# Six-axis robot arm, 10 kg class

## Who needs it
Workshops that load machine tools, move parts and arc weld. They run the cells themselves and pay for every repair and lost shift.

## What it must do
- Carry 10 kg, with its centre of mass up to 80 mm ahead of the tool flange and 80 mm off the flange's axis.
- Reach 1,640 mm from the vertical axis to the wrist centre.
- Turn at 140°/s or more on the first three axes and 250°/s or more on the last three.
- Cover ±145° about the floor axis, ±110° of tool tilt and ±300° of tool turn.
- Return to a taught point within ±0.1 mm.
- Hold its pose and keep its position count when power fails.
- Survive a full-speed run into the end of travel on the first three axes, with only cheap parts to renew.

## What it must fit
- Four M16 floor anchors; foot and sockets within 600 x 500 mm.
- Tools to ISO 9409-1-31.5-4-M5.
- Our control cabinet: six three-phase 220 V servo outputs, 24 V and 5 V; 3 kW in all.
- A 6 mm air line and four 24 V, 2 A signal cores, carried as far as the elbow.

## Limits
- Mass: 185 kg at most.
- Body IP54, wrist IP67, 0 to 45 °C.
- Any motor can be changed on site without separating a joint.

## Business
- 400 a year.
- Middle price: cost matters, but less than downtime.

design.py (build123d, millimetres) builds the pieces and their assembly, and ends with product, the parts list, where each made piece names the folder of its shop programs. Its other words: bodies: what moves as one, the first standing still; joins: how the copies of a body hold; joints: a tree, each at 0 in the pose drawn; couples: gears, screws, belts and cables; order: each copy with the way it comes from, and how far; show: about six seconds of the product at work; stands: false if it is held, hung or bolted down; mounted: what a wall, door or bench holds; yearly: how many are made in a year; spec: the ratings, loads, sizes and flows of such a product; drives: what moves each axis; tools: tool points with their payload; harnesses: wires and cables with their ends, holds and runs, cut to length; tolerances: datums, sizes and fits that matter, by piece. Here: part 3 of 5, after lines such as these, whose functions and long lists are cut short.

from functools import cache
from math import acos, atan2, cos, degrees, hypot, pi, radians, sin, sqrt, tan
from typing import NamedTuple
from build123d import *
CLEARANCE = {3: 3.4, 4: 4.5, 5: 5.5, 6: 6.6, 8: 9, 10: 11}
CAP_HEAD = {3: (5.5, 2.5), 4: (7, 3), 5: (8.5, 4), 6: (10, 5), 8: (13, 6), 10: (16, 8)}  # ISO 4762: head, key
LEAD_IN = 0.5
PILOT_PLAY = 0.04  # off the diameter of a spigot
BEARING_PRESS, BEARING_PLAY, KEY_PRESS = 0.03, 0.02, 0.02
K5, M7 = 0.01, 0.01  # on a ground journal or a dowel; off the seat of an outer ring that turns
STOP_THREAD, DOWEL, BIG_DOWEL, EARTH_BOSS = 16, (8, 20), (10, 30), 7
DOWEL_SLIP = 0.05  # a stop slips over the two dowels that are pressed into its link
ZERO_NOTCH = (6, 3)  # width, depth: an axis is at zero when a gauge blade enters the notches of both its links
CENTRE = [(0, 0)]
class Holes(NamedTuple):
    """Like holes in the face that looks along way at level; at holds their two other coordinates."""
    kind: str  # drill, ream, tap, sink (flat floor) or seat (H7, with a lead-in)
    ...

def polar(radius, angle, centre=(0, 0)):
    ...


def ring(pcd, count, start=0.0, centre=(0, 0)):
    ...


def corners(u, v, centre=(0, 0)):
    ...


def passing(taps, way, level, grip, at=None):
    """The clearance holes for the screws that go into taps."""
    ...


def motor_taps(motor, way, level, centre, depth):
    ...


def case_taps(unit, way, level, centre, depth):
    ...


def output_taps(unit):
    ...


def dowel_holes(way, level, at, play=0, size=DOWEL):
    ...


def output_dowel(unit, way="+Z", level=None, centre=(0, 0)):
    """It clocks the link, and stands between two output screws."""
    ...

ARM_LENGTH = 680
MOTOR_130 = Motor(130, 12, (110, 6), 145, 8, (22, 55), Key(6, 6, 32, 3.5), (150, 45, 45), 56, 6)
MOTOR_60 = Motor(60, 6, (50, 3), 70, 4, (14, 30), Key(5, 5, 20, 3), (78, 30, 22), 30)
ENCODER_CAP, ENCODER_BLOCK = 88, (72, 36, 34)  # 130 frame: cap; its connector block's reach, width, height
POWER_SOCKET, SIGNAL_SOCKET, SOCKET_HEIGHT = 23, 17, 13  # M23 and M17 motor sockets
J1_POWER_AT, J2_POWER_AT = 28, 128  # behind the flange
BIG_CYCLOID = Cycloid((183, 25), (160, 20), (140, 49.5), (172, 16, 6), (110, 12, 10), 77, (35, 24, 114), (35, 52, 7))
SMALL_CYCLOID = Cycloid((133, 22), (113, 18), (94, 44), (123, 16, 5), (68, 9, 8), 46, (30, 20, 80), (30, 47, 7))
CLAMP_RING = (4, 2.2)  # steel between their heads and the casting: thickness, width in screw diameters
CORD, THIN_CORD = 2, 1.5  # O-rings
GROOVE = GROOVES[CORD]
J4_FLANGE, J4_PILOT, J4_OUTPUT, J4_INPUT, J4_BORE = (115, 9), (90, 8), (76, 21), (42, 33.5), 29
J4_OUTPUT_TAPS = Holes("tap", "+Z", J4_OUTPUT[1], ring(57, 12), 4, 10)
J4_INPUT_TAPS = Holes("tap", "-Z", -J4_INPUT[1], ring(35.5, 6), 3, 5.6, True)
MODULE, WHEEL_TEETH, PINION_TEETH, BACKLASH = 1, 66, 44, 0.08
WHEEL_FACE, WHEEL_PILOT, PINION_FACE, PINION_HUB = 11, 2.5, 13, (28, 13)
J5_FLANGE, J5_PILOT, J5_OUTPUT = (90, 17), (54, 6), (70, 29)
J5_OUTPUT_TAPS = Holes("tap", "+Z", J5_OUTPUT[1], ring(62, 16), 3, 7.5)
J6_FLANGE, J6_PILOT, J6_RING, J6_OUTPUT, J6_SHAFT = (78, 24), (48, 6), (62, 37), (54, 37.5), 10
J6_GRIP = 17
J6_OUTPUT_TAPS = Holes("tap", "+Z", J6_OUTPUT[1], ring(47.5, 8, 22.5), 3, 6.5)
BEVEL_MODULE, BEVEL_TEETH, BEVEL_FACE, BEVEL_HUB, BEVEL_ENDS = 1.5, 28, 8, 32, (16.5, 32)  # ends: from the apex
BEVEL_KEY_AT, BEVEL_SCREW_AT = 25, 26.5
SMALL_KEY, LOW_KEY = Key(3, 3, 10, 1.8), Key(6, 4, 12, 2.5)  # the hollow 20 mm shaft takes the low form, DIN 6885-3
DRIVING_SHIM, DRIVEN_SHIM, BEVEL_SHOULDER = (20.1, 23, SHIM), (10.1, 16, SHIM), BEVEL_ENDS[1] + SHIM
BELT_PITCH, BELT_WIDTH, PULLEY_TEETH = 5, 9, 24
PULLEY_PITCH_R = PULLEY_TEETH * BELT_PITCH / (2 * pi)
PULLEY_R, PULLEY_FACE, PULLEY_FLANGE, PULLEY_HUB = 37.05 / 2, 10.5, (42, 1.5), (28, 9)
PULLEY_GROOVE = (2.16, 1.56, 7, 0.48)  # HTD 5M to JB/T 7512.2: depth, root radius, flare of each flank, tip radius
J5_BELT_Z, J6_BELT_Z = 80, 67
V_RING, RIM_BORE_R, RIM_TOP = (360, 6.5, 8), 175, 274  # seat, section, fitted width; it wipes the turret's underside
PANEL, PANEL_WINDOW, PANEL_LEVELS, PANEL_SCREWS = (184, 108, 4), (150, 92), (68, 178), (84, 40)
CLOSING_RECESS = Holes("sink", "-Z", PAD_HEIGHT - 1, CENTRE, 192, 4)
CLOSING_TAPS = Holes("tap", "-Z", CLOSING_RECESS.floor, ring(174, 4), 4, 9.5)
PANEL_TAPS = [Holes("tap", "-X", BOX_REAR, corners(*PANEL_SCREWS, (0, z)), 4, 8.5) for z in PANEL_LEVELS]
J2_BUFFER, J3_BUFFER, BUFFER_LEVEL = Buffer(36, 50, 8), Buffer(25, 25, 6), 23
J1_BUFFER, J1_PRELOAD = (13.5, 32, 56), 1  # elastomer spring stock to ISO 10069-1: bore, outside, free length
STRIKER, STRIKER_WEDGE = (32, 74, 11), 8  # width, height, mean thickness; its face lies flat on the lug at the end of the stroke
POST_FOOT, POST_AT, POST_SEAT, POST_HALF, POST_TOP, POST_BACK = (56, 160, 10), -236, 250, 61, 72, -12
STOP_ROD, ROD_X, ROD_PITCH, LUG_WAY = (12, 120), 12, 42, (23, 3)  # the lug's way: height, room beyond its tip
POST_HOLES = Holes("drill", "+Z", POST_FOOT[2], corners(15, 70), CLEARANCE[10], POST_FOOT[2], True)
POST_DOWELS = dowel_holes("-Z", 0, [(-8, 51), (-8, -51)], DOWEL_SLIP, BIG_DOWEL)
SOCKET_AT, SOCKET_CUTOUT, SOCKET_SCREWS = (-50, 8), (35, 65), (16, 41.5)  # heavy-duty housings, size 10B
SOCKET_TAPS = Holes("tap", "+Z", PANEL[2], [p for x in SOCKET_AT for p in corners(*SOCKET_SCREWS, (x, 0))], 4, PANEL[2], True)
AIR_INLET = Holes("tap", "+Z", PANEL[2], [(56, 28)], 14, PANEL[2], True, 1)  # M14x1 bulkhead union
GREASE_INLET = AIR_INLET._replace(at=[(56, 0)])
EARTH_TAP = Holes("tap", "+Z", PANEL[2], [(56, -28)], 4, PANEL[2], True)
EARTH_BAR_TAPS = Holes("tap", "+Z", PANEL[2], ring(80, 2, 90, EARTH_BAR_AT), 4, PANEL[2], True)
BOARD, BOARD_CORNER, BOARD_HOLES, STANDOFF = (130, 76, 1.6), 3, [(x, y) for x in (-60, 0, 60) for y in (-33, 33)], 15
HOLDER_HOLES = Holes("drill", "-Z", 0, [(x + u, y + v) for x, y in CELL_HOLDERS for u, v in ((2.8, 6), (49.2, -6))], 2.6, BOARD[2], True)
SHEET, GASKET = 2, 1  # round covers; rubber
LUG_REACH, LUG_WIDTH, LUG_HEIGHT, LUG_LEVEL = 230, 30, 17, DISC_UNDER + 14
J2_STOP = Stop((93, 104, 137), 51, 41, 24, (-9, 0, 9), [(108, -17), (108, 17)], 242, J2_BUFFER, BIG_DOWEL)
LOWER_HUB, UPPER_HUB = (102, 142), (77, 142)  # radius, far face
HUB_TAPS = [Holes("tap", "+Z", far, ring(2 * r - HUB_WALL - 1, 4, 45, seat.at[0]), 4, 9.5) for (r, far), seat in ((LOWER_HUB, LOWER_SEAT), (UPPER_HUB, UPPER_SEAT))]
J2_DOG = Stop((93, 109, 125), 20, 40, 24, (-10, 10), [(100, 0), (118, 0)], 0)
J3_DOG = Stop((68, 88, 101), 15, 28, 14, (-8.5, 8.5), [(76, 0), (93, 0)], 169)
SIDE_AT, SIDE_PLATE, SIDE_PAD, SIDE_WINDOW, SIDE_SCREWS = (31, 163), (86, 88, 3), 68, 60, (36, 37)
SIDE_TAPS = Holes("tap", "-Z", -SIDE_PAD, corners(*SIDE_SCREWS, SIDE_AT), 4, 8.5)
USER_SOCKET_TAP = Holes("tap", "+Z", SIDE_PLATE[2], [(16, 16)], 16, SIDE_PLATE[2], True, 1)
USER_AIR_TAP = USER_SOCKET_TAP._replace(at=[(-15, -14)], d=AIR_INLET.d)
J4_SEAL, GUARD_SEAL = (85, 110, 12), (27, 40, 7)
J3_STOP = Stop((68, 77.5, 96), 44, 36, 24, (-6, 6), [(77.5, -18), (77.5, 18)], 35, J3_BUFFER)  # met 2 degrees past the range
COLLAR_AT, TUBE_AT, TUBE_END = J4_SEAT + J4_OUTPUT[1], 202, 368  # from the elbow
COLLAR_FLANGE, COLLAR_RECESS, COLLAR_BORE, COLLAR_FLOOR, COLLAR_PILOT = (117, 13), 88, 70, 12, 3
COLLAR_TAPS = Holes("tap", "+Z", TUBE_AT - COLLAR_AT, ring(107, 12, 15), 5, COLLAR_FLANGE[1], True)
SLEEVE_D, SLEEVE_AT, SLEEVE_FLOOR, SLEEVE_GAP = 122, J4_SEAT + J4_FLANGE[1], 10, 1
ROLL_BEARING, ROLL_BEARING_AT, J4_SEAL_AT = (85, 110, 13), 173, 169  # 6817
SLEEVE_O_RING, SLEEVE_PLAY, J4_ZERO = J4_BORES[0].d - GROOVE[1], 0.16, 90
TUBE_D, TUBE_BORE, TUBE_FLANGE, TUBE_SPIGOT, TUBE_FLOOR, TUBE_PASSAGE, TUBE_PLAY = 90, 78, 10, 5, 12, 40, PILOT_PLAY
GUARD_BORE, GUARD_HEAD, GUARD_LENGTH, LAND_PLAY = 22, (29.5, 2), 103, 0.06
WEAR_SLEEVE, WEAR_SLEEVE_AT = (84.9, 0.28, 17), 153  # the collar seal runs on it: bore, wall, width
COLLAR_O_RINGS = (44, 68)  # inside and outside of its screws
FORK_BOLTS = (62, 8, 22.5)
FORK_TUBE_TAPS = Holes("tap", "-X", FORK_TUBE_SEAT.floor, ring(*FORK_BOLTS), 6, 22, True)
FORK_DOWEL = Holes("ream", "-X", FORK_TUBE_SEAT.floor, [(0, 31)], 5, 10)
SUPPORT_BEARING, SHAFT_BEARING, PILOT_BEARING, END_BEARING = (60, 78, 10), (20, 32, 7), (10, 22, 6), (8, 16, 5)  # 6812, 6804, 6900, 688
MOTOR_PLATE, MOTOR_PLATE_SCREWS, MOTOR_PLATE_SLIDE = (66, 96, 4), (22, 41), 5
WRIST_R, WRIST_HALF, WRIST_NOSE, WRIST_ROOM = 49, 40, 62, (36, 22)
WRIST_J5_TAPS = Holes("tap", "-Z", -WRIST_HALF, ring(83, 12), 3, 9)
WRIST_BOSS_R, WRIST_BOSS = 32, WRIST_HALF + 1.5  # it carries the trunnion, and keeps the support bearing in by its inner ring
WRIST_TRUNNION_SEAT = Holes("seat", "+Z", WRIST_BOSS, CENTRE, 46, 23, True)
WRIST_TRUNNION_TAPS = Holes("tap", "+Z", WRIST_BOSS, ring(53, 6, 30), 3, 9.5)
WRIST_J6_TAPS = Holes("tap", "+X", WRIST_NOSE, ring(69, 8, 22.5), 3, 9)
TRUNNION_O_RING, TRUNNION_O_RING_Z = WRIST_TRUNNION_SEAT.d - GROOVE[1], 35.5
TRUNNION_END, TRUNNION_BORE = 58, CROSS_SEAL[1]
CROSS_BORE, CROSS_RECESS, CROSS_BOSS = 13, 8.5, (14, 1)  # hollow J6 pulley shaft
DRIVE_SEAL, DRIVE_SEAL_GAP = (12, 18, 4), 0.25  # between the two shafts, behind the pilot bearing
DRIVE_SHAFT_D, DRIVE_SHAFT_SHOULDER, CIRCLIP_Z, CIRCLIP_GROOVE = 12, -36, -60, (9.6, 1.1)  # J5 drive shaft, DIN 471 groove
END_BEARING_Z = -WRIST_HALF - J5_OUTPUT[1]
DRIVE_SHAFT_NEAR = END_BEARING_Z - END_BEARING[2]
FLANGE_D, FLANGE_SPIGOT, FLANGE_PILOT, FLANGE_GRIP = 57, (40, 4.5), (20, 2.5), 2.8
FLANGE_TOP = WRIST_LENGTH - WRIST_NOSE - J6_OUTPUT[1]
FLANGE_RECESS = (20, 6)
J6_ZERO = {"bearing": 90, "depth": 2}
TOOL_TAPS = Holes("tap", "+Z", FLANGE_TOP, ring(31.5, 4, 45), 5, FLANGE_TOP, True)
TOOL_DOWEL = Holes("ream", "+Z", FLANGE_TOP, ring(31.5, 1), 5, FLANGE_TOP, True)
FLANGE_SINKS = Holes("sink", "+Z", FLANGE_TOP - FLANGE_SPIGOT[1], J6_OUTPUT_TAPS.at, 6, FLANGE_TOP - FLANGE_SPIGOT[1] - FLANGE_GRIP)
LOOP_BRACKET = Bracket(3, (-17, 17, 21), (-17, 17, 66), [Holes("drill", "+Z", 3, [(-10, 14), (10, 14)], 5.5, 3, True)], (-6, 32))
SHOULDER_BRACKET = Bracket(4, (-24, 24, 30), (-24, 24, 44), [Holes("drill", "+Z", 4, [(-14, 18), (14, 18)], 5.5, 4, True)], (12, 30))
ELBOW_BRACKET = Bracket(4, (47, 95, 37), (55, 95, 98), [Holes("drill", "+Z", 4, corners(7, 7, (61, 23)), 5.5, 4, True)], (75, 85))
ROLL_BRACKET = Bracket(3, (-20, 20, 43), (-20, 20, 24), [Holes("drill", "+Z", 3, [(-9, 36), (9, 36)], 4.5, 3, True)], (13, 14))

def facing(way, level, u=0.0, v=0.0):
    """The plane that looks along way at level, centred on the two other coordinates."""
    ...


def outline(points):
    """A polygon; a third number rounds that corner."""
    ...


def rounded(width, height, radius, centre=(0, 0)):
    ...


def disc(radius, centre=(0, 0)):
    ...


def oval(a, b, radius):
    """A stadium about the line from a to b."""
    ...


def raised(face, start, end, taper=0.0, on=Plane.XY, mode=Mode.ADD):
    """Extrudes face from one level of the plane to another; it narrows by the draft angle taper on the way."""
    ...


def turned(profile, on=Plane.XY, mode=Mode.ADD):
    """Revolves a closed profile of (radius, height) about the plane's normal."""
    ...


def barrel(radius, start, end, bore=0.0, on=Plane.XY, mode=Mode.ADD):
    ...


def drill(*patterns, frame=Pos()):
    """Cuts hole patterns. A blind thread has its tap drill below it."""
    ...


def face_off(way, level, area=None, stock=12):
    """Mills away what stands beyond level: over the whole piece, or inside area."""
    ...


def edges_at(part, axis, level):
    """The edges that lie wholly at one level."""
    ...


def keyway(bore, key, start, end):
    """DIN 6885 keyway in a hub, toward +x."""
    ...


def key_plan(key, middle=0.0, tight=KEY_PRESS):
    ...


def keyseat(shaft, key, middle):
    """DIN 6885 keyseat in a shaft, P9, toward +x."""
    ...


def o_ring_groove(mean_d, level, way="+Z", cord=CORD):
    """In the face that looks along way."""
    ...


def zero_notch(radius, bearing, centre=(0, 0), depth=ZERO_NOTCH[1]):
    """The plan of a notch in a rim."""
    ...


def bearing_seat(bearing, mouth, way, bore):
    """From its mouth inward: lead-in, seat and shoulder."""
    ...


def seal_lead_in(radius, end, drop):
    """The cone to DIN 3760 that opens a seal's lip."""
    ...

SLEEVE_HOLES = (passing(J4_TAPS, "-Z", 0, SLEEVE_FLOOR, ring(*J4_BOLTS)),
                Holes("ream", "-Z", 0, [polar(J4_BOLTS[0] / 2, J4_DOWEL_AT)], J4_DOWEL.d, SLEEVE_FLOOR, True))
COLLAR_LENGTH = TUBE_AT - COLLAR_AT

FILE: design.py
COLLAR_LAND_R, COLLAR_SEAT_R = (J4_SEAL[0] - LAND_PLAY) / 2, (ROLL_BEARING[0] + K5) / 2
COLLAR_SEAT_Z, COLLAR_STEP = ROLL_BEARING_AT - COLLAR_AT, COLLAR_LENGTH - COLLAR_FLANGE[1]
COLLAR_OUTSIDE = [*seal_lead_in(COLLAR_LAND_R, -COLLAR_PILOT, 2.3), (COLLAR_LAND_R, COLLAR_SEAT_Z - 1), (COLLAR_SEAT_R, COLLAR_SEAT_Z),
                  (COLLAR_SEAT_R, COLLAR_SEAT_Z + ROLL_BEARING[2]), (COLLAR_SEAT_R + 3, COLLAR_SEAT_Z + ROLL_BEARING[2]), (COLLAR_SEAT_R + 3, COLLAR_STEP),
                  (COLLAR_FLANGE[0] / 2, COLLAR_STEP), (COLLAR_FLANGE[0] / 2, COLLAR_LENGTH)]
COLLAR_FRONT_BORE = [*bearing_seat((0, COLLAR_RECESS, TUBE_SPIGOT + 0.5), COLLAR_LENGTH, -1, COLLAR_BORE), (COLLAR_BORE / 2, COLLAR_FLOOR + 2),
                     (COLLAR_BORE / 2 - 2, COLLAR_FLOOR), (GUARD_SEAL[0] / 2 + LEAD_IN, COLLAR_FLOOR), (GUARD_SEAL[0] / 2, COLLAR_FLOOR - LEAD_IN)]
COLLAR_REAR_BORE = [(GUARD_SEAL[0] / 2, 0), (J4_OUTPUT[0] / 2, 0), (J4_OUTPUT[0] / 2, LEAD_IN - COLLAR_PILOT), (J4_OUTPUT[0] / 2 + LEAD_IN, -COLLAR_PILOT)]
COLLAR_HOLES = passing(J4_OUTPUT_TAPS, "-Z", 0, COLLAR_FLOOR)


def make_collar():
    with BuildPart() as collar:
        turned(COLLAR_OUTSIDE + COLLAR_FRONT_BORE + COLLAR_REAR_BORE)
        for mean_d in COLLAR_O_RINGS:
            o_ring_groove(mean_d, 0, "-Z")
        drill(COLLAR_TAPS, COLLAR_HOLES)
    return collar.part


TUBE_LENGTH = TUBE_END - TUBE_AT
TUBE_SPIGOT_R, TUBE_R = (COLLAR_RECESS - TUBE_PLAY) / 2, (TUBE_D - TUBE_PLAY) / 2
TUBE_REAR = [(TUBE_SPIGOT_R - LEAD_IN, -TUBE_SPIGOT), (TUBE_SPIGOT_R, LEAD_IN - TUBE_SPIGOT), (TUBE_SPIGOT_R, 0), (SLEEVE_D / 2, 0)]
TUBE_FRONT = [(SLEEVE_D / 2, TUBE_FLANGE - 1), (SLEEVE_D / 2 - 1, TUBE_FLANGE), (TUBE_R + 1.5, TUBE_FLANGE), (TUBE_R, TUBE_FLANGE + 1.5),
              (TUBE_R, TUBE_LENGTH - LEAD_IN), (TUBE_R - LEAD_IN, TUBE_LENGTH)]
TUBE_EDGE = 2  # chamfer where the harness passes the floor
TUBE_INSIDE = [(TUBE_PASSAGE / 2, TUBE_LENGTH), (TUBE_PASSAGE / 2, TUBE_LENGTH - TUBE_FLOOR + TUBE_EDGE), (TUBE_PASSAGE / 2 + TUBE_EDGE, TUBE_LENGTH - TUBE_FLOOR),
               (TUBE_BORE / 2, TUBE_LENGTH - TUBE_FLOOR), (TUBE_BORE / 2, -TUBE_SPIGOT)]

TUBE_HOLES = (passing(COLLAR_TAPS, "-Z", 0, TUBE_FLANGE), passing(FORK_TUBE_TAPS, "+Z", TUBE_LENGTH, TUBE_FLOOR))
TUBE_DOWEL = FORK_DOWEL._replace(way="+Z", level=TUBE_LENGTH, depth=8)


def make_forearm_tube():
    with BuildPart() as tube:
        turned(TUBE_REAR + TUBE_FRONT + TUBE_INSIDE)
        drill(*TUBE_HOLES, TUBE_DOWEL)
        face_off("+Z", 0, zero_notch(SLEEVE_D / 2, J4_ZERO))
    return tube.part


GUARD_R = (GUARD_SEAL[0] - LAND_PLAY) / 2
GUARD_OUTSIDE = [*seal_lead_in(GUARD_R, -GUARD_LENGTH, 1.4), (GUARD_R, 0), (GUARD_HEAD[0] / 2, 0), (GUARD_HEAD[0] / 2, GUARD_HEAD[1])]
GUARD_MOUTHS = [[(GUARD_BORE / 2 + 0.6, end), (GUARD_BORE / 2, end + way)] for end, way in ((GUARD_HEAD[1], -2), (-GUARD_LENGTH, 2))]


def make_guard_tube():
    """Keeps the harness off the spinning bore of the J4 reducer."""
    with BuildPart() as tube:
        turned(GUARD_OUTSIDE + GUARD_MOUTHS[0] + GUARD_MOUTHS[1][::-1])
    return tube.part


TRUNNION_SPIGOT_R, TRUNNION_R = (WRIST_TRUNNION_SEAT.d - PILOT_PLAY) / 2, (SUPPORT_BEARING[0] - BEARING_PLAY) / 2
# The J5 reducer locates the wrist; the trunnion floats in its bearing, and the pivot seal runs on the same diameter
TRUNNION_OUTSIDE = [(TRUNNION_SPIGOT_R - LEAD_IN, BEVEL_SHOULDER), (TRUNNION_SPIGOT_R, BEVEL_SHOULDER + LEAD_IN), (TRUNNION_SPIGOT_R, WRIST_BOSS),
                    (TRUNNION_R - LEAD_IN, WRIST_BOSS), (TRUNNION_R, WRIST_BOSS + LEAD_IN), (TRUNNION_R, TRUNNION_END)]
TRUNNION_SEATS = (bearing_seat(SHAFT_BEARING, TRUNNION_END, -1, TRUNNION_BORE), bearing_seat(SHAFT_BEARING, BEVEL_SHOULDER, 1, TRUNNION_BORE))
TRUNNION_HOLES = passing(WRIST_TRUNNION_TAPS, "+Z", TRUNNION_END, TRUNNION_END - WRIST_BOSS)


def make_trunnion():
    with BuildPart() as trunnion:
        turned(TRUNNION_OUTSIDE + TRUNNION_SEATS[0] + TRUNNION_SEATS[1][::-1])
        barrel(TRUNNION_SPIGOT_R, TRUNNION_O_RING_Z - GROOVE[0] / 2, TRUNNION_O_RING_Z + GROOVE[0] / 2, (TRUNNION_O_RING - GROOVE[1]) / 2, mode=Mode.SUBTRACT)
        drill(TRUNNION_HOLES)
    return trunnion.part


def pulley_rim(middle):
    """The one flange and the toothed face of a pulley; its mate has the flange on the other side."""
    low, flange = middle - PULLEY_FACE / 2, PULLEY_FLANGE[0] / 2
    return [(flange, low - PULLEY_FLANGE[1]), (flange, low), (PULLEY_R, low), (PULLEY_R, low + PULLEY_FACE)]


def groove_flank(cutter=0.0):
    """Of the groove on +x: where its root arc ends, its tip arc starts, and that meets the rim; or the centres of a cutter of that radius there."""
    depth, root, flare, tip = PULLEY_GROOVE
    centre, along, across = Vector(PULLEY_R - depth + root, 0), Vector(polar(1, flare)), Vector(polar(1, flare + 90))
    beside = centre.dot(across) + root + tip
    corner = across * beside + along * sqrt((PULLEY_R - tip) ** 2 - beside ** 2)
    return [tuple(p)[:2] for p in (centre + across * (root - cutter), corner - across * (tip + cutter), corner.normalized() * (PULLEY_R + cutter))]


def pulley_grooves(middle):
    (depth, root, _, tip), (foot, knee, rim) = PULLEY_GROOVE, groove_flank()
    with BuildLine() as tooth:
        Line(foot, knee)
        RadiusArc(knee, rim, -tip)
        mirror(about=Plane.XZ)
        ThreePointArc(foot, (PULLEY_R - depth, 0), (foot[0], -foot[1]))
        RadiusArc(rim, Vector(rim[0], -rim[1]).rotate(Axis.Z, 360 / PULLEY_TEETH), -PULLEY_R)
    teeth = Wire([edge.rotate(Axis.Z, 360 * k / PULLEY_TEETH) for k in range(PULLEY_TEETH) for edge in tooth.edges()])
    face_off("+Z", middle - PULLEY_FACE / 2, Face(Wire.make_circle(PULLEY_R + root), [teeth]), PULLEY_FACE)


PULLEY_BACK = -PULLEY_FACE / 2 - PULLEY_FLANGE[1]
MOTOR_PULLEY_OUTSIDE = [(PULLEY_HUB[0] / 2, PULLEY_BACK - PULLEY_HUB[1]), (PULLEY_HUB[0] / 2, PULLEY_BACK), *pulley_rim(0)]
PULLEY_SCREW_TAP = Holes("tap", "+X", PULLEY_HUB[0] / 2, [(0, PULLEY_BACK - PULLEY_HUB[1] / 2)], 4, 5.5, True)


def make_motor_pulley():
    bore, low, high = MOTOR_60.shaft[0], MOTOR_PULLEY_OUTSIDE[0][1], PULLEY_FACE / 2
    with BuildPart() as pulley:
        turned([(bore / 2, low), *MOTOR_PULLEY_OUTSIDE, (bore / 2, high)])
        pulley_grooves(0)
        keyway(bore, MOTOR_60.key, low, high)
        drill(PULLEY_SCREW_TAP)
    return pulley.part


CROSS_RIM = J6_BELT_Z + PULLEY_FACE / 2
CROSS_END = CROSS_RIM + CROSS_BOSS[1]
PILOT_BEARING_Z = CROSS_END - CROSS_RECESS
SNAP_RING_Z, SNAP_GROOVE = PILOT_BEARING_Z + PILOT_BEARING[2], (23, 1.1)
DRIVE_SEAL_Z = PILOT_BEARING_Z - DRIVE_SEAL_GAP
CROSS_R, CROSS_SHOULDER_R = (SHAFT_BEARING[0] + K5) / 2, 11.7
CROSS_OUTSIDE = [*seal_lead_in(CROSS_R, BEVEL_ENDS[0], 1), (CROSS_R, TRUNNION_END), (CROSS_SHOULDER_R, TRUNNION_END),
                 (CROSS_SHOULDER_R, J6_BELT_Z + PULLEY_BACK), *pulley_rim(J6_BELT_Z), (CROSS_BOSS[0], CROSS_RIM), (CROSS_BOSS[0], CROSS_END)]
CROSS_SEAT = [*bearing_seat((0, PILOT_BEARING[1] - M7, CROSS_RECESS), CROSS_END, -1, DRIVE_SEAL[1])[:-1],
              *bearing_seat((0, DRIVE_SEAL[1], DRIVE_SEAL[2] + DRIVE_SEAL_GAP), PILOT_BEARING_Z, -1, CROSS_BORE)]


def make_j6_pulley_shaft():
    """Hollow: the J5 drive shaft runs through it."""
    with BuildPart() as shaft:
        turned([*CROSS_OUTSIDE, *CROSS_SEAT, (CROSS_BORE / 2, BEVEL_ENDS[0])])
        barrel(SNAP_GROOVE[0] / 2, SNAP_RING_Z, SNAP_RING_Z + SNAP_GROOVE[1], mode=Mode.SUBTRACT)
        pulley_grooves(J6_BELT_Z)
        keyseat(SHAFT_BEARING[0], LOW_KEY, BEVEL_KEY_AT)
    return shaft.part


J5_PULLEY_BOSS = (6.3, J5_BELT_Z - SNAP_RING_Z)
J5_PULLEY_OUTSIDE = [*pulley_rim(0), (J5_PULLEY_BOSS[0], PULLEY_FACE / 2), J5_PULLEY_BOSS]
J5_PULLEY_BORE = PILOT_BEARING[0] + 2 * K5
J5_PULLEY_INSIDE = bearing_seat((0, J5_PULLEY_BORE, J5_PULLEY_BOSS[1] - PULLEY_BACK), J5_PULLEY_BOSS[1], -1, 0)[:-1]


def make_j5_pulley():
    with BuildPart() as pulley:
        turned(J5_PULLEY_OUTSIDE + J5_PULLEY_INSIDE)
        pulley_grooves(0)
        keyway(PILOT_BEARING[0], SMALL_KEY, PULLEY_BACK, J5_PULLEY_BOSS[1])
    return pulley.part


DRIVE_END_R, DRIVE_TIP_R, DRIVE_SHAFT_FAR = (PILOT_BEARING[0] + K5) / 2, (END_BEARING[0] + 0.008) / 2, J5_BELT_Z - PULLEY_BACK - 0.5
DRIVE_SHAFT_OUTSIDE = [(DRIVE_TIP_R - LEAD_IN, DRIVE_SHAFT_NEAR), (DRIVE_TIP_R, DRIVE_SHAFT_NEAR + LEAD_IN), (DRIVE_TIP_R, END_BEARING_Z),
                       (DRIVE_END_R - 0.3, END_BEARING_Z), (DRIVE_END_R, END_BEARING_Z + LEAD_IN), (DRIVE_END_R, DRIVE_SHAFT_SHOULDER),
                       *seal_lead_in(DRIVE_SHAFT_D / 2, DRIVE_SHAFT_SHOULDER, 0.4), (DRIVE_SHAFT_D / 2, PILOT_BEARING_Z), (DRIVE_END_R, PILOT_BEARING_Z),
                       (DRIVE_END_R, DRIVE_SHAFT_FAR - LEAD_IN), (DRIVE_END_R - LEAD_IN, DRIVE_SHAFT_FAR)]
DRIVE_KEYS_AT = ((CIRCLIP_Z + DRIVE_SHAFT_SHOULDER) / 2, J5_BELT_Z - 1)
DRIVE_SHAFT_TAP = Holes("tap", "+Z", DRIVE_SHAFT_FAR, CENTRE, 4, 10.5)


def make_j5_drive_shaft():
    with BuildPart() as shaft:
        turned([(0, DRIVE_SHAFT_NEAR), *DRIVE_SHAFT_OUTSIDE, (0, DRIVE_SHAFT_FAR)])
        for middle in DRIVE_KEYS_AT:
            keyseat(PILOT_BEARING[0], SMALL_KEY, middle)
        barrel(DRIVE_END_R, CIRCLIP_Z - CIRCLIP_GROOVE[1], CIRCLIP_Z, CIRCLIP_GROOVE[0] / 2, mode=Mode.SUBTRACT)
        drill(DRIVE_SHAFT_TAP)
    return shaft.part


def flank(module, teeth, backlash, count):
    """Points on a 20 degree involute from root to tip, of the tooth that lies on +x."""
    pitch = module * teeth / 2
    base, root, tip = pitch * cos(radians(20)), pitch - 1.25 * module, pitch + module
    roll = lambda r: tan(acos(min(base / r, 1))) - acos(min(base / r, 1))
    radii = [root + (tip - root) * k / (count - 1) for k in range(count)]
    return [polar(r, degrees((pi * module / 2 - backlash) / (2 * pitch) + roll(pitch) - roll(r))) for r in radii]


def spur_outline(teeth):
    upper = [Vector(p) for p in flank(MODULE, teeth, BACKLASH, 3)]
    lower = [Vector(p.X, -p.Y) for p in upper]
    with BuildLine() as tooth:
        ThreePointArc(*lower)
        Line(lower[2], upper[2])
        ThreePointArc(*upper[::-1])
        Line(upper[0], lower[0].rotate(Axis.Z, 360 / teeth))
    return Face(Wire([edge.rotate(Axis.Z, 360 * k / teeth) for k in range(teeth) for edge in tooth.edges()]))


WHEEL_HOLES = passing(J4_INPUT_TAPS, "+Z", 0, WHEEL_FACE)
WHEEL_INSIDE = [(J4_INPUT[0] / 2 + LEAD_IN, WHEEL_PILOT), (J4_INPUT[0] / 2, WHEEL_PILOT - LEAD_IN), (J4_INPUT[0] / 2, 0), (J4_BORE / 2, 0), (J4_BORE / 2, -WHEEL_FACE)]


def make_j4_wheel():
    with BuildPart() as wheel:
        raised(spur_outline(WHEEL_TEETH), -WHEEL_FACE, WHEEL_PILOT)
        turned([(0, WHEEL_PILOT), *WHEEL_INSIDE, (0, -WHEEL_FACE)], mode=Mode.SUBTRACT)
        drill(WHEEL_HOLES)
    return wheel.part


PINION_SCREW_TAP = Holes("tap", "+X", PINION_HUB[0] / 2, [(0, -6)], 4, 5.5, True)


def make_j4_pinion():
    bore = MOTOR_60.shaft[0]
    with BuildPart() as pinion:
        raised(spur_outline(PINION_TEETH), 0, PINION_FACE)
        barrel(PINION_HUB[0] / 2, -PINION_HUB[1], 0)
        drill(Holes("seat", "-Z", -PINION_HUB[1], CENTRE, bore, PINION_HUB[1] + PINION_FACE, True), PINION_SCREW_TAP)
        keyway(bore, MOTOR_60.key, -PINION_HUB[1], PINION_FACE)
    return pinion.part


FLANGE_RIM = FLANGE_TOP - FLANGE_SPIGOT[1]
FLANGE_PILOT_R = (FLANGE_PILOT[0] - PILOT_PLAY / 2) / 2
FLANGE_BACK = [(FLANGE_PILOT_R - LEAD_IN, -FLANGE_PILOT[1]), (FLANGE_PILOT_R, LEAD_IN - FLANGE_PILOT[1]), (FLANGE_PILOT_R, 0), (FLANGE_D / 2, 0)]
FLANGE_FRONT = [(FLANGE_D / 2, FLANGE_RIM - LEAD_IN), (FLANGE_D / 2 - LEAD_IN, FLANGE_RIM), (FLANGE_SPIGOT[0] / 2, FLANGE_RIM),
                (FLANGE_SPIGOT[0] / 2, FLANGE_TOP - LEAD_IN), (FLANGE_SPIGOT[0] / 2 - LEAD_IN, FLANGE_TOP)]
FLANGE_SEAT = Holes("seat", "+Z", FLANGE_TOP, CENTRE, *FLANGE_RECESS)
FLANGE_HOLES = passing(J6_OUTPUT_TAPS, "+Z", FLANGE_GRIP, FLANGE_GRIP)


def make_tool_flange():
    with BuildPart() as flange:
        turned([(0, -FLANGE_PILOT[1]), *FLANGE_BACK, *FLANGE_FRONT, (0, FLANGE_TOP)])
        drill(FLANGE_SEAT, TOOL_TAPS, TOOL_DOWEL, FLANGE_SINKS, FLANGE_HOLES)
        face_off("+Z", 0, zero_notch(FLANGE_D / 2, **J6_ZERO))
    return flange.part


# ================================================================ milled blocks and sheet

STRIKER_LEVEL, STRIKER_AT = LUG_LEVEL - POST_SEAT, (J1_BUFFER[2] - J1_PRELOAD) / 2
STRIKER_HOLES = Holes("drill", "-Z", 0, ring(ROD_PITCH, 2, 90), STOP_ROD[0] + 1, STRIKER[2] + 2, True)
ROD_HOLES = Holes("ream", "+Y", POST_HALF, ring(ROD_PITCH, 2, 90, (ROD_X, STRIKER_LEVEL)), STOP_ROD[0], 2 * POST_HALF, True)


def post_window():
    """Open toward the turret; the strikers rest against its ends."""
    return outline([(x, side * (STRIKER_AT + STRIKER[2] + (ROD_X - x) * tan(radians(STRIKER_WEDGE))), 6.5)
                    for x, side in ((POST_BACK, -1), (POST_FOOT[0] / 2 + 8, -1), (POST_FOOT[0] / 2 + 8, 1), (POST_BACK, 1))])


def post_steps():
    """Over the two feet."""
    return [rounded(POST_FOOT[0] + 24, 30, 10.5, (0, side * (POST_HALF + 15))) for side in (1, -1)]


def lug_way():
    return rounded(2 * POST_HALF + 24, LUG_WAY[0], 10.5, (0, STRIKER_LEVEL))


LUG_WAY_FLOOR = -LUG_REACH - LUG_WAY[1] - POST_AT


def make_stop_post():
    with BuildPart() as post:
        Box(*POST_FOOT[:2], POST_TOP, align=(Align.CENTER, Align.CENTER, Align.MIN))
        for step in post_steps():
            face_off("+Z", POST_FOOT[2], step, POST_TOP)
        face_off("+Z", 0, post_window(), POST_TOP)
        face_off("+X", LUG_WAY_FLOOR, lug_way(), POST_FOOT[0])
        drill(POST_HOLES, POST_DOWELS, ROD_HOLES)
    return post.part


def make_j1_stop_striker():
    """The buffers bear on z = 0."""
    (width, height, thickness), rise = STRIKER, STRIKER[0] / 2 * tan(radians(STRIKER_WEDGE))
    with BuildPart() as striker:
        raised(outline([(-width / 2, 0), (width / 2, 0), (width / 2, thickness - rise), (-width / 2, thickness + rise)]), -height / 2, height / 2, on=Plane.XZ)
        drill(STRIKER_HOLES)
    return striker.part


def stop_plan(stop):
    apex = (stop.buffer.length / sin(radians(stop.half)) if stop.buffer else 0, 0)
    with BuildSketch() as plan:
        Circle(stop.radii[2])
        Circle(stop.radii[0], mode=Mode.SUBTRACT)
        Polygon(apex, polar(400, -stop.half, apex), polar(400, stop.half, apex), align=None, mode=Mode.INTERSECT)
        fillet([v for v in plan.vertices() if abs(v.Y) > 1], 2)
    return plan.face()


def stop_holes(stop):
    """Counterbores, screw holes, and the dowel holes in its underside."""
    sinks = Holes("sink", "+Z", stop.height, [polar(stop.radii[1], turn) for turn in stop.screws], 14, stop.height - stop.grip)
    return sinks, Holes("drill", "+Z", stop.grip, sinks.at, CLEARANCE[8], stop.grip, True), dowel_holes("-Z", 0, [polar(*p) for p in stop.dowels], DOWEL_SLIP, stop.dowel)


def stop_ends(stop):
    """The thread of each buffer, and the frame that it lies in."""
    return [(Holes("tap", way, -side * stop.buffer.length, [(stop.radii[0] + stop.buffer.d / 2, BUFFER_LEVEL)], stop.buffer.stud, 10), Rot(0, 0, side * stop.half))
            for way, side in (("+Y", 1), ("-Y", -1)) if stop.buffer]


def stop_sector(stop):
    with BuildPart() as sector:
        raised(stop_plan(stop), 0, stop.height)
        drill(*stop_holes(stop))
        for tap, frame in stop_ends(stop):
            drill(tap, frame=frame)
    return sector.part


def make_j2_stop():
    return stop_sector(J2_STOP)


def make_j2_stop_dog():
    return stop_sector(J2_DOG)


def make_j3_stop():
    return stop_sector(J3_STOP)


def make_j3_stop_dog():
    return stop_sector(J3_DOG)


def plate(face, thickness, *holes, windows=()):
    with BuildPart() as sheet:
        raised(face, 0, thickness)
        for window in windows:
            raised(window, 0, thickness, mode=Mode.SUBTRACT)
        drill(*holes)
    return sheet.part


def make_closing_plate():
    return plate(disc(CLOSING_RECESS.d / 2 - 1), SHEET, passing(CLOSING_TAPS, "-Z", 0, SHEET))


def clamp_ring(pcd, taps):
    half = CLAMP_RING[1] * taps.d / 2
    return plate(disc(pcd / 2 + half), CLAMP_RING[0], passing(taps, "-Z", 0, CLAMP_RING[0]), windows=[disc(pcd / 2 - half)])


def make_shoulder_clamp_ring():
    """J1 takes the same ring."""
    return clamp_ring(BIG_CYCLOID.output_bolts[0], output_taps(BIG_CYCLOID))


def make_elbow_clamp_ring():
    return clamp_ring(SMALL_CYCLOID.output_bolts[0], output_taps(SMALL_CYCLOID))


def make_forearm_clamp_ring():
    return clamp_ring(FORK_BOLTS[0], FORK_TUBE_TAPS)


def hub_cover(hub, taps, centre):
    return plate(disc(hub[0] - 1), SHEET, passing(taps, "-Z", 0, SHEET, [(x - centre, y) for x, y in taps.at]))


def make_shoulder_hub_cover():
    return hub_cover(LOWER_HUB, HUB_TAPS[0], 0)


def make_elbow_hub_cover():
    return hub_cover(UPPER_HUB, HUB_TAPS[1], ARM_LENGTH)


PANEL_HOLES = passing(PANEL_TAPS[0], "-Z", 0, PANEL[2], corners(*PANEL_SCREWS))


def make_connector_plate():
    return plate(rounded(*PANEL[:2], 5), PANEL[2], PANEL_HOLES, SOCKET_TAPS, AIR_INLET, GREASE_INLET, EARTH_TAP, EARTH_BAR_TAPS,
                 windows=[rounded(*SOCKET_CUTOUT, 2, (x, 0)) for x in SOCKET_AT])


def make_battery_cover():
    return plate(rounded(*PANEL[:2], 5), PANEL[2], PANEL_HOLES, Holes("drill", "-Z", 0, BOARD_HOLES, CLEARANCE[3], PANEL[2], True))


def make_panel_gasket():
    return plate(rounded(*PANEL[:2], 5), GASKET, PANEL_HOLES, windows=[rounded(*PANEL_WINDOW, 6)])


def make_side_plate():
    return plate(rounded(*SIDE_PLATE[:2], 7), SIDE_PLATE[2], passing(SIDE_TAPS, "-Z", 0, SIDE_PLATE[2], corners(*SIDE_SCREWS)), USER_SOCKET_TAP, USER_AIR_TAP)


WRIST_MOTOR_TAPS = motor_taps(MOTOR_60, "-Z", 0, (0, 0), MOTOR_PLATE[2])._replace(through=True)


def make_motor_plate():
    """It slides on its slots to tension the belt."""
    slots = [oval((x - MOTOR_PLATE_SLIDE / 2, y), (x + MOTOR_PLATE_SLIDE / 2, y), CLEARANCE[4] / 2) for x, y in corners(*MOTOR_PLATE_SCREWS)]
    return plate(rounded(*MOTOR_PLATE[:2], 3), MOTOR_PLATE[2], WRIST_MOTOR_TAPS, windows=[disc(MOTOR_60.pilot[0] / 2 + 0.2), *slots])


def clip_hole(bracket):
    return Holes("drill", "-Y", -bracket.thickness, [bracket.clip], CLEARANCE[5], bracket.thickness, True)


def angle(bracket):
    """Bent with an inner radius of one thickness."""
    t, (x0, x1, length), (u0, u1, height) = bracket[:3]
    with BuildPart() as sheet:
        raised(outline([(x0, t), (x1, t), (x1, length, 4), (x0, length, 4)]), 0, t)
        raised(outline([(t + 1, 0), (t + 1, t), (0, t, t), (0, 2 * t + 1), (-t, 2 * t + 1), (-t, 0, 2 * t)]), u0, u1, on=Plane.YZ)
        raised(outline([(u0, 2 * t), (u1, 2 * t), (u1, height, 4), (u0, height, 4)]), 0, t, on=Plane.XZ)
        drill(*bracket.holes, clip_hole(bracket))
    return sheet.part


def make_loop_bracket():
    return angle(LOOP_BRACKET)


def make_shoulder_bracket():
    return angle(SHOULDER_BRACKET)


def make_elbow_bracket():
    return angle(ELBOW_BRACKET)


def make_roll_bracket():
    return angle(ROLL_BRACKET)


def make_encoder_board():
    return plate(rounded(*BOARD[:2], BOARD_CORNER), BOARD[2], Holes("drill", "-Z", 0, BOARD_HOLES, 3.2, BOARD[2], True), HOLDER_HOLES)


# ================================================================ bought: servo motors

def motor_section(motor):
    """The square frame, cut away at its corners for the flange screws."""
    half, cut = motor.size / 2, motor.pcd / 2 - CAP_HEAD[motor.screw][0] / 2 - 0.6
    side = cut * sqrt(2) - half
    return outline([(*Vector(half, s * side).rotate(Axis.Z, turn), )[:2] + (motor.size / 30,) for turn in (0, 90, 180, 270) for s in (-1, 1)])


def journal(motor):
    """Radius of the shaft in its bearings, and the height of its shoulder over the flange."""
    return motor.shaft[0] / 2 + 1.5, motor.pilot[1] + 2


def motor_o_ring(motor):
    return motor.pilot[0] + 2 * CORD


def round_socket(on, d):
    """A flanged circular socket; on lies in its mouth."""
    raised(rounded(d + 7, d + 7, 3), -SOCKET_HEIGHT - 1, 3 - SOCKET_HEIGHT, on=on)
    barrel(d / 2, 3 - SOCKET_HEIGHT, 0, on=on)


def motor_stator(motor, socket=None):
    half, length, (r, _) = motor.size / 2, motor.lengths[0], journal(motor)
    with BuildSketch() as flange:
        Rectangle(motor.size, motor.size)
        Circle(motor.pcd / 2 + 1.25 * motor.screw, mode=Mode.INTERSECT)
    with BuildPart() as frame:
        raised(flange.face(), -motor.flange, 0)
        raised(motor_section(motor), -length, -motor.flange)
        barrel(motor.pilot[0] / 2 - 0.01, 0, motor.pilot[1])
        turned([(0, -length), (r + 0.1, -length), (r + 0.1, 6 - length), (0.8 * half, 6 - length), (0.8 * half, -0.82 * length), (motor.rotor / 2 + 0.5, -0.82 * length),
                (motor.rotor / 2 + 0.5, -0.18 * length), (0.8 * half, -0.18 * length), (0.8 * half, -0.1 * length), (r + 0.1, -0.1 * length),
                (r + 0.1, motor.pilot[1]), (0, motor.pilot[1])], mode=Mode.SUBTRACT)
        o_ring_groove(motor_o_ring(motor), 0)
        drill(passing(motor_taps(motor, "+Z", 0, (0, 0), 0), "+Z", 0, motor.flange))
        if socket:
            round_socket(socket, POWER_SOCKET)
    return frame.part


def shaft_tap(motor):
    return Holes("tap", "+Z", motor.shaft[1], CENTRE, motor.end_screw, 14)


def motor_rotor(motor):
    """Shaft, magnet core, brake disc and code disc."""
    (frame, brake, _), (r, shoulder), (d, length) = motor.lengths, journal(motor), motor.shaft
    with BuildPart() as rotor:
        turned([(0, -frame - brake - 10), (4, -frame - brake - 10), (4, -frame - brake), (r, -frame - brake), (r, shoulder), (d / 2 - 0.005, shoulder),
                (d / 2 - 0.005, length - LEAD_IN), (d / 2 - LEAD_IN, length), (0, length)])
        barrel(motor.rotor / 2, -0.82 * frame, -0.18 * frame)
        barrel(0.33 * motor.size, -frame - 10, -frame - 6)
        barrel(0.2 * motor.size, -frame - brake - 10, -frame - brake - 8.5)
        keyseat(d, motor.key, motor_key_at(motor))
        if motor.end_screw:
            drill(shaft_tap(motor))
    return rotor.part


def motor_key_at(motor):
    return motor.shaft[1] - 3 - motor.key.length / 2


def small_socket(motor, which):
    """Mouth of the power (0) or encoder (1) socket on an 80 or 60 frame; both look toward the flange."""
    return facing("+Z", -sum(motor.lengths[:which + 1]) - (12, 4)[which], (7.5, -7.5)[which], motor.size / 2 + 5.5)


def motor_brake(motor):
    top, r = -motor.lengths[0], journal(motor)[0] + 0.1
    with BuildPart() as brake:
        raised(motor_section(motor), top - motor.lengths[1], top)
        chamfer(edges_at(brake, Axis.Z, top), 0.6)
        chamfer(edges_at(brake, Axis.Z, top - motor.lengths[1]), motor.size / 40)
        barrel(r, top - motor.lengths[1], top, mode=Mode.SUBTRACT)
        barrel(0.35 * motor.size, top - 10.2, top - 5.8, mode=Mode.SUBTRACT)
        if motor is MOTOR_130:
            drill(Holes("sink", "-Z", top - motor.lengths[1], ring(112, 8), 7, 3))
        else:
            raised(rounded(14, 12, 1), -16, 0, on=small_socket(motor, 0))
    return brake.part


def small_encoder(motor):
    end = -sum(motor.lengths)
    with BuildPart() as cap:
        raised(motor_section(motor), end, end + motor.lengths[2])
        chamfer(edges_at(cap, Axis.Z, end), 1.5)
        barrel(0.38 * motor.size, end + 3, end + motor.lengths[2], mode=Mode.SUBTRACT)
        raised(rounded(14, 12, 1), -14, 0, on=small_socket(motor, 1))
    return cap.part


BIG_MOTOR_END = -sum(MOTOR_130.lengths)
J1_SOCKETS = (facing("+X", MOTOR_130.size / 2 + SOCKET_HEIGHT, 0, -J1_POWER_AT),
              facing("+X", ENCODER_BLOCK[1] / 2 + SOCKET_HEIGHT, ENCODER_BLOCK[0] - 17, BIG_MOTOR_END + ENCODER_BLOCK[2] / 2))
J2_SOCKETS = (facing("+Y", MOTOR_130.size / 2 + SOCKET_HEIGHT, 0, -J2_POWER_AT),
              facing("+Y", ENCODER_BLOCK[0] + SOCKET_HEIGHT, 0, BIG_MOTOR_END + ENCODER_BLOCK[2] / 2))


def big_encoder(socket):
    r, end, top = ENCODER_CAP / 2, BIG_MOTOR_END, BIG_MOTOR_END + MOTOR_130.lengths[2]
    reach, width, height = ENCODER_BLOCK
    with BuildPart() as cap:
        raised(rounded(width, reach - 20, 4, (0, reach / 2 + 10)), end + 0.5, end + height)
        fillet(edges_at(cap, Axis.Z, end + 0.5), 3)
        turned([(0, end), (r - 13, end), (r - 12, end + 1.5), (r, end + 1.5, 6), (r, top - 6), (r + 5, top - 5, 2), (r + 5, top), (0, top)])
        barrel(r - 4, end + 6, top, mode=Mode.SUBTRACT)
        round_socket(socket, SIGNAL_SOCKET)
    return cap.part


def angled_plug(d, size):
    """Coupling nut on z = 0, elbow toward +x, cable clamp."""
    (rise, reach), r = size, d / 2 + 1.5
    outlet = facing("+X", 0, 0, rise)
    with BuildPart() as plug:
        turned([(0, 0), (d / 2, 0), (d / 2, -9), (r + 3, -9), (r + 3, 7, 1), (r + 0.5, 7), (r + 0.5, 12), (r + 2, 12), (r + 2, 20, 1), (r, 20), (r, rise - r - 2), (0, rise - r - 2)])
        revolve(Plane.XY.offset(rise - r - 2) * disc(r), Axis((r + 2, 0, rise - r - 2), (0, 1, 0)), 90)
        turned([(0, r + 2), (r, r + 2), (r, reach - 20), (r + 2, reach - 20), (r + 2, reach - 10, 1), (r - 2, reach - 9), (r - 3, reach), (0, reach)], outlet)
    return plug.part


def parallel_key(key):
    with BuildPart() as part:
        raised(key_plan(key, tight=0), 0, key.height, on=Plane.YZ)
    return part.part


# ================================================================ bought: reducers; their teeth are not drawn

def case_o_ring(unit):
    return unit.pilot[0] - GROOVE[1]


def output_o_ring(unit):
    """Between the grease in the bore and the output screws."""
    return unit.output_bolts[0] - unit.output_bolts[2] - 8

def cycloid_case(unit):
    (flange, thick), (pilot, depth), (output, height) = unit[:3]
    r, bore = pilot / 2 - 0.01, output / 2 + 0.3
    with BuildPart() as case:
        turned([(bore, -depth), (r - 1, -depth), (r, 1 - depth), (r, 0), (flange / 2, 0), (flange / 2, thick), (r, thick), (r, height - 8), (r - 1, height - 7),
                (bore, height - 7), (bore, thick - 1), (bore + 3, thick - 1), (bore + 3, 1), (bore, 1)])
        barrel(r, -8 - GROOVE[0] / 2, -8 + GROOVE[0] / 2, pilot / 2 - GROOVE[1], mode=Mode.SUBTRACT)
        drill(passing(case_taps(unit, "+Z", 0, (0, 0), 0), "+Z", thick, thick))
    return case.part


def cycloid_output(unit):
    """The carrier, with its two cycloid discs and the pockets of its three crankshafts."""
    thick, depth, (output, height), (hub, pinion, _) = unit.flange[1], unit.pilot[1], unit.output, unit.gear
    r = output / 2 - 0.01
    with BuildPart() as carrier:
        turned([(hub / 2 + 2, -depth), (r, -depth), (r, height - LEAD_IN), (r - LEAD_IN, height), (pinion / 2 + 0.5, height),
                (pinion / 2 + 0.5, 18 - depth), (hub / 2 + 2, 18 - depth)])
        for low in (1.3, thick / 2 + 0.5):
            barrel(r + 3, low, low + thick / 2 - 1.8, r - 1)
        o_ring_groove(output_o_ring(unit), height)
        drill(output_taps(unit), output_dowel(unit), Holes("sink", "-Z", -depth, ring(0.66 * output, 3), 0.2 * output, 6))
    return carrier.part


def input_gear(motor, unit):
    """Sold with its reducer, bored for the motor; in the motor's coordinates."""
    (hub, pinion, end), (d, length), start = unit.gear, motor.shaft, journal(motor)[1]
    with BuildSketch(Plane.XY.offset(end)) as gaps:
        with PolarLocations(pinion / 2, 14):
            Polygon((0.5, 1.8), (-pinion / 8, 0.5), (-pinion / 8, -0.5), (0.5, -1.8), align=None)
    with BuildPart() as gear:
        turned([(d / 2, start), (hub / 2, start), (hub / 2, length + 5), (hub / 2 - 1, length + 8), (pinion / 2, length + 8), (pinion / 2, end),
                (CLEARANCE[motor.end_screw] / 2, end), (CLEARANCE[motor.end_screw] / 2, length + 1), (d / 2, length + 1)])
        extrude(gaps.sketch, -16, mode=Mode.SUBTRACT)
        keyway(d, motor.key, start, length)
    return gear.part


def make_j4_reducer_housing():
    (flange, thick), (pilot, depth), out, shaft = J4_FLANGE, J4_PILOT, J4_OUTPUT[0] / 2 + 0.3, J4_BORE / 2 + 3.3
    r, rear = pilot / 2 - 0.01, 6 - J4_INPUT[1]
    with BuildPart() as housing:
        turned([(shaft, rear), (r - 7, rear), (r - 6, -depth), (r, 1 - depth), (r, 0), (flange / 2, 0), (flange / 2, thick), (r, thick), (r, J4_OUTPUT[1] - 4),
                (out, J4_OUTPUT[1] - 4), (out, 12), (out + 3, 9), (out, 6), (out, 2), (32, 2), (32, -16), (shaft, -16)])
        drill(Holes("drill", "+Z", thick, SLEEVE_HOLES[0].at + SLEEVE_HOLES[1].at, CLEARANCE[4], thick, True))
    return housing.part


def make_j4_reducer_output():
    """Inner ring of the crossed roller bearing, with the flexspline."""
    r, height, shaft = J4_OUTPUT[0] / 2 - 0.01, J4_OUTPUT[1], J4_BORE / 2 + 3.3
    with BuildPart() as output:
        turned([(shaft, 2.3), (31, 2.3), (31, -15), (31.7, -15), (31.7, 2.3), (r, 2.3), (r, 6.1), (r + 2.9, 9), (r, 11.9), (r, height - LEAD_IN), (r - LEAD_IN, height), (shaft, height)])
        drill(J4_OUTPUT_TAPS)
    return output.part


def make_j4_wave_generator():
    r, (hub, low) = J4_BORE / 2, J4_INPUT
    with BuildPart() as shaft:
        turned([(r, -low), (hub / 2 - 0.01, -low), (hub / 2 - 0.01, 5.6 - low), (r + 3, 5.6 - low), (r + 3, -14), (30.7, -14), (30.7, -5), (r + 3, -5),
                (r + 3, J4_OUTPUT[1] - 1), (r, J4_OUTPUT[1] - 1)])
        drill(J4_INPUT_TAPS)
    return shaft.part


def make_j5_reducer_housing():
    """Outer ring of the crossed roller bearing, with the hat-shaped flexspline; it turns with the wrist."""
    (flange, thick), (pilot, depth), out = J5_FLANGE, J5_PILOT, J5_OUTPUT[0] / 2 + 0.3
    with BuildPart() as housing:
        turned([(11.3, -depth), (pilot / 2 - 0.01, -depth), (pilot / 2 - 0.01, 0), (flange / 2, 0), (flange / 2, thick), (out, thick), (out, 13.5), (out + 2.5, 11), (out, 8.5),
                (out, 4), (25.3, 4), (25.3, 26), (24.6, 26), (24.6, 1), (11.3, 1)])
        drill(passing(WRIST_J5_TAPS, "+Z", thick, thick))
    return housing.part


def make_j5_circular_spline():
    r, height = J5_OUTPUT[0] / 2 - 0.01, J5_OUTPUT[1]
    with BuildPart() as spline:
        turned([(25.6, 4.3), (r, 4.3), (r, 8.6), (r + 2.4, 11), (r, 13.4), (r, height - LEAD_IN), (r - LEAD_IN, height), (25.6, height)])
        drill(J5_OUTPUT_TAPS)
    return spline.part


def make_j5_wave_generator():
    r, low, high = J5_PULLEY_BORE / 2, -DRIVE_SHAFT_SHOULDER - WRIST_HALF, -CIRCLIP_Z - WRIST_HALF
    with BuildPart() as generator:
        turned([(r, low), (11, low), (11, 16), (24.3, 16), (24.3, 25), (12, 25), (12, high), (r, high)])
        keyway(PILOT_BEARING[0], SMALL_KEY, low, high)
    return generator.part


def make_j6_reducer_housing():
    (flange, thick), (pilot, depth), r = J6_FLANGE, J6_PILOT, J6_SHAFT / 2 + 0.2
    with BuildPart() as housing:
        turned([(r, -26), (14, -26), (15, -depth), (pilot / 2 - 0.01, -depth), (pilot / 2 - 0.01, 0), (flange / 2, 0), (flange / 2, thick, 3), (22, thick), (22, 3), (r, 3)])
        drill(passing(WRIST_J6_TAPS, "+Z", J6_GRIP, J6_GRIP), Holes("sink", "+Z", thick, WRIST_J6_TAPS.at, 6, thick - J6_GRIP))
    return housing.part


def make_j6_bearing_ring():
    (d, top), low, head = J6_RING, J6_FLANGE[1], J6_OUTPUT[0] / 2 + 0.3
    with BuildPart() as race:
        turned([(22, low), (d / 2, low), (d / 2, top, 1), (head, top), (head, 28.7), (22, 28.7), (24, 26.5)])
        face_off("+Z", top - ZERO_NOTCH[0], zero_notch(d / 2, **J6_ZERO))
    return race.part


def make_j6_reducer_output():
    r, top = J6_OUTPUT[0] / 2, J6_OUTPUT[1]
    with BuildPart() as output:
        turned([(0, 22), (21, 22), (21, 4), (21.7, 4), (21.7, 24.1), (23.6, 26.5), (21.7, 28.6), (21.7, 29), (r, 29), (r, top), (0, top)])
        drill(J6_OUTPUT_TAPS, Holes("seat", "+Z", top, CENTRE, FLANGE_PILOT[0], FLANGE_PILOT[1] + 1))
    return output.part


def make_j6_wave_generator():
    r, (end, shoulder) = J6_SHAFT / 2, [z - WRIST_NOSE for z in (BEVEL_ENDS[0], BEVEL_SHOULDER)]
    with BuildPart() as shaft:
        turned([(0, end), (r, end), (r, shoulder), (7, shoulder), (7, -26.3), (r, -26.3), (r, 4), (20.7, 4), (20.7, 11), (0, 11)])
        keyseat(J6_SHAFT, SMALL_KEY, BEVEL_KEY_AT - WRIST_NOSE)
    return shaft.part


def bevel_screw_tap(bore, key):
    return Holes("tap", "+X", BEVEL_HUB / 2, [(0, BEVEL_SCREW_AT)], 4, (BEVEL_HUB - bore) / 2 - key.proud, True)


def mitre_gear(bore, key):
    """The apex of its pitch cone is the origin. The teeth have the form of the spur gear on the back cone."""
    pitch = BEVEL_MODULE * BEVEL_TEETH / 2
    cone, root = pitch * sqrt(2), 1.25 * BEVEL_MODULE / sqrt(2)
    small = 1 - BEVEL_FACE / cone
    side = flank(BEVEL_MODULE, BEVEL_TEETH * sqrt(2), 1.5 * BACKLASH, 4)
    side.insert(0, (side[0][0] - 0.5, side[0][1]))
    heel = [Vector(x / sqrt(2), y, 2 * pitch - x / sqrt(2)) for x, y in side + [(x, -y) for x, y in side[::-1]]]
    with BuildPart() as tooth:
        loft([Face(Wire.make_polygon([p * k for p in heel])) for k in (0.995, small + 0.005)], ruled=True)
    with BuildPart() as gear:
        turned([(bore / 2, small * (pitch + root)), (small * (pitch - root), small * (pitch + root)), (pitch - root, pitch + root), (pitch - root - 1, pitch + root + 1),
                (BEVEL_HUB / 2, pitch + root + 1), (BEVEL_HUB / 2, BEVEL_ENDS[1] - 1), (CROSS_SHOULDER_R, BEVEL_ENDS[1] - 1), (CROSS_SHOULDER_R, BEVEL_ENDS[1]), (bore / 2, BEVEL_ENDS[1])])
        with PolarLocations(0, BEVEL_TEETH):
            add(tooth.part)
        keyway(bore, key, 0, BEVEL_ENDS[1])
        drill(bevel_screw_tap(bore, key))
    return gear.part


# ================================================================ bought: belts, bearings, seals, fasteners, fittings

def timing_belt(span):
    """Round two like pulleys, at the origin and at x = -span."""
    half_turn = pi * PULLEY_PITCH_R

    def on_loop(s, out):
        s %= 2 * (span + half_turn)
        back, s = divmod(s, span + half_turn)
        x, y = (-s, PULLEY_PITCH_R + out) if s < span else polar(PULLEY_PITCH_R + out, 90 + 180 * (s - span) / half_turn, (-span, 0))
        return (-span - x, -y) if back else (x, y)

    tooth = [(-1.5, -0.55), (-1.3, -1.7), (-0.5, -2.55), (0.5, -2.55), (1.3, -1.7), (1.5, -0.55)]
    inside = [on_loop(k * BELT_PITCH + u, out) for k in range(round(2 * (span + half_turn) / BELT_PITCH)) for u, out in tooth]
    with BuildPart() as belt:
        raised(Face(oval((-span, 0), (0, 0), PULLEY_PITCH_R + 1.15).outer_wire(), [Wire.make_polygon(inside)]), -BELT_WIDTH / 2, BELT_WIDTH / 2)
    return belt.part


def bearing_ring(bearing, outer):
    # Balls, cage and seals are counted with the outer ring
    bore, outside, width = bearing
    race, ball = (bore + 0.32 * (outside - bore)) / 2, 0.15 * (outside - bore)
    with BuildPart() as part:
        barrel(outside / 2 if outer else race, 0, width, race + 0.2 if outer else bore / 2)
        with Locations((0, 0, width / 2)):
            Torus((bore + outside) / 4, ball if outer else ball + 0.05, mode=Mode.ADD if outer else Mode.SUBTRACT)
    return part.part


def lip_seal(size):
    """DIN 3760 A: the air side lies on z = 0."""
    r, room, w = size[0] / 2, (size[1] - size[0]) / 2, size[2]
    shell = [(0.93, 0), (1, 0.1), (1, 0.9), (0.93, 1), (0.76, 1), (0.72, 0.95), (0.72, 0.28)]
    lip = [(0.3, 0.28), (0.25, 0.42), (0.36, 0.6), (0.36, 0.88), (0.3, 0.95), (0.23, 0.95), (0, 0.72), (0.205, 0.28), (0.22, 0)]
    with BuildPart() as seal:
        turned([(r + a * room, b * w) for a, b in shell] + [(r + a * w, b * w) for a, b in lip])
    return seal.part


def make_wear_sleeve():
    """Its fitting flange is torn off."""
    r, wall, width = WEAR_SLEEVE[0] / 2, *WEAR_SLEEVE[1:]
    with BuildPart() as sleeve:
        turned([(r, 0), *seal_lead_in(r + wall, 0, 0.2), (r + wall, width), (r, width)])
    return sleeve.part


def make_v_ring():
    """As fitted, stretched on to its seat; free, its lip stands 2.5 higher."""
    r, section, width = V_RING[0] / 2, *V_RING[1:]
    with BuildPart() as seal:
        turned([(r, 0), (r + section, 0), (r + section, 3.4), (r + 2, 4), (r + section + 1, width - 0.6), (r + section + 0.5, width + 0.2), (r, 5)])
    return seal.part


def o_ring(mean_d, cord=CORD):
    with BuildPart() as part:
        Torus(mean_d / 2, cord / 2)
    return part.part


def dowel(d, length):
    r = (d + K5) / 2
    with BuildPart() as pin:
        turned([(0, 0), (0.9 * r, 0), (r, 0.2 * d), (r, length - 0.1 * d), (0.9 * r, length), (0, length)])
    return pin.part


def make_diamond_pin():
    """Its head keeps two lands, along y: it clocks a link and leaves the centring to the spigot."""
    (d, length), r, (x, y) = DOWEL, DIAMOND_HEAD / 2, DIAMOND
    with BuildPart() as pin:
        turned([(0, length / 2), (r, length / 2), (r, length - 0.1 * d), (0.9 * r, length), (0, length)])
        raised(outline([(x, 0), (0, y), (-x, 0), (0, -y)]), 0, length, mode=Mode.INTERSECT)
        add(dowel(d, length / 2))
    return pin.part


def make_circlip():
    with BuildPart() as part:
        revolve(Plane.XZ * outline(corners(0.9, 0.5, (CIRCLIP_GROOVE[0] / 2 + 0.9, 0.5))), Axis.Z, 330)
        for turn in (8, 322):
            raised(disc(1.5, lug := polar(CIRCLIP_GROOVE[0] / 2 + 1.8, turn)), 0, 1)
            raised(disc(0.75, lug), 0, 1, mode=Mode.SUBTRACT)
    return part.part


def make_snap_ring():
    with BuildPart() as part:
        revolve(Plane.XZ * outline(corners(0.9, 0.5, (SNAP_GROOVE[0] / 2 - 0.9, 0.5))), Axis.Z, 330)
    return part.part


def hexagon(across_flats):
    return outline(ring(across_flats / cos(pi / 6), 6))


def shank(d, length):
    return [(0, -length), (0.38 * d, -length), (d / 2, 0.12 * d - length), (d / 2, 0)]


def cap_screw(d, length):
    head, key = CAP_HEAD[d]
    with BuildPart() as screw:
        turned([*shank(d, length), (head / 2, 0), (head / 2, 0.9 * d), (0.45 * head, d), (0, d)])
        raised(hexagon(key), 0.45 * d, d, mode=Mode.SUBTRACT)
    return screw.part


def make_button_screw():
    """ISO 7380 M4x10."""
    with BuildPart() as screw:
        turned([*shank(4, 10), (3.8, 0), (3.8, 0.35), (3.45, 0.9), (1.6, 2.2), (0, 2.2)])
        raised(hexagon(2.5), 0.9, 2.2, mode=Mode.SUBTRACT)
    return screw.part


SET_SCREW, WASHER, LOCK_WASHER, DECK_WASHER = (4, 5), (4.3, 14, 1.2), (4.3, 8, 0.5), (8.4, 16, 1.6)
DOWELS = [(4, 24), (5, 16), DOWEL, BIG_DOWEL, STOP_ROD]
DIAMOND_HEAD, DIAMOND = 7.98, (3.3, 5.2)  # a diamond pin's head, 8 f7; half diagonals of the rhombus that it is ground to


def make_set_screw():
    with BuildPart() as screw:
        turned([*shank(*SET_SCREW), (0, 0)])
        raised(hexagon(2), -2, 0, mode=Mode.SUBTRACT)
    return screw.part


def washer(bore, outside, thickness):
    with BuildPart() as part:
        barrel(outside / 2, 0, thickness, bore / 2)
    return part.part


def make_grease_plug():
    """M10x1 to ISO 9974; the sealing ring lies in its head."""
    with BuildPart() as plug:
        turned([*shank(10, 8), (7, 0), (7, 3, 0.5), (0, 3)])
        raised(hexagon(5), -2, 3, mode=Mode.SUBTRACT)
    return plug.part


def make_drain_plug():
    """The same, open through a sintered filter."""
    with BuildPart() as plug:
        add(make_grease_plug())
        drill(Holes("drill", "-Z", -8, ring(3, 4), 1, 6, True))
    return plug.part
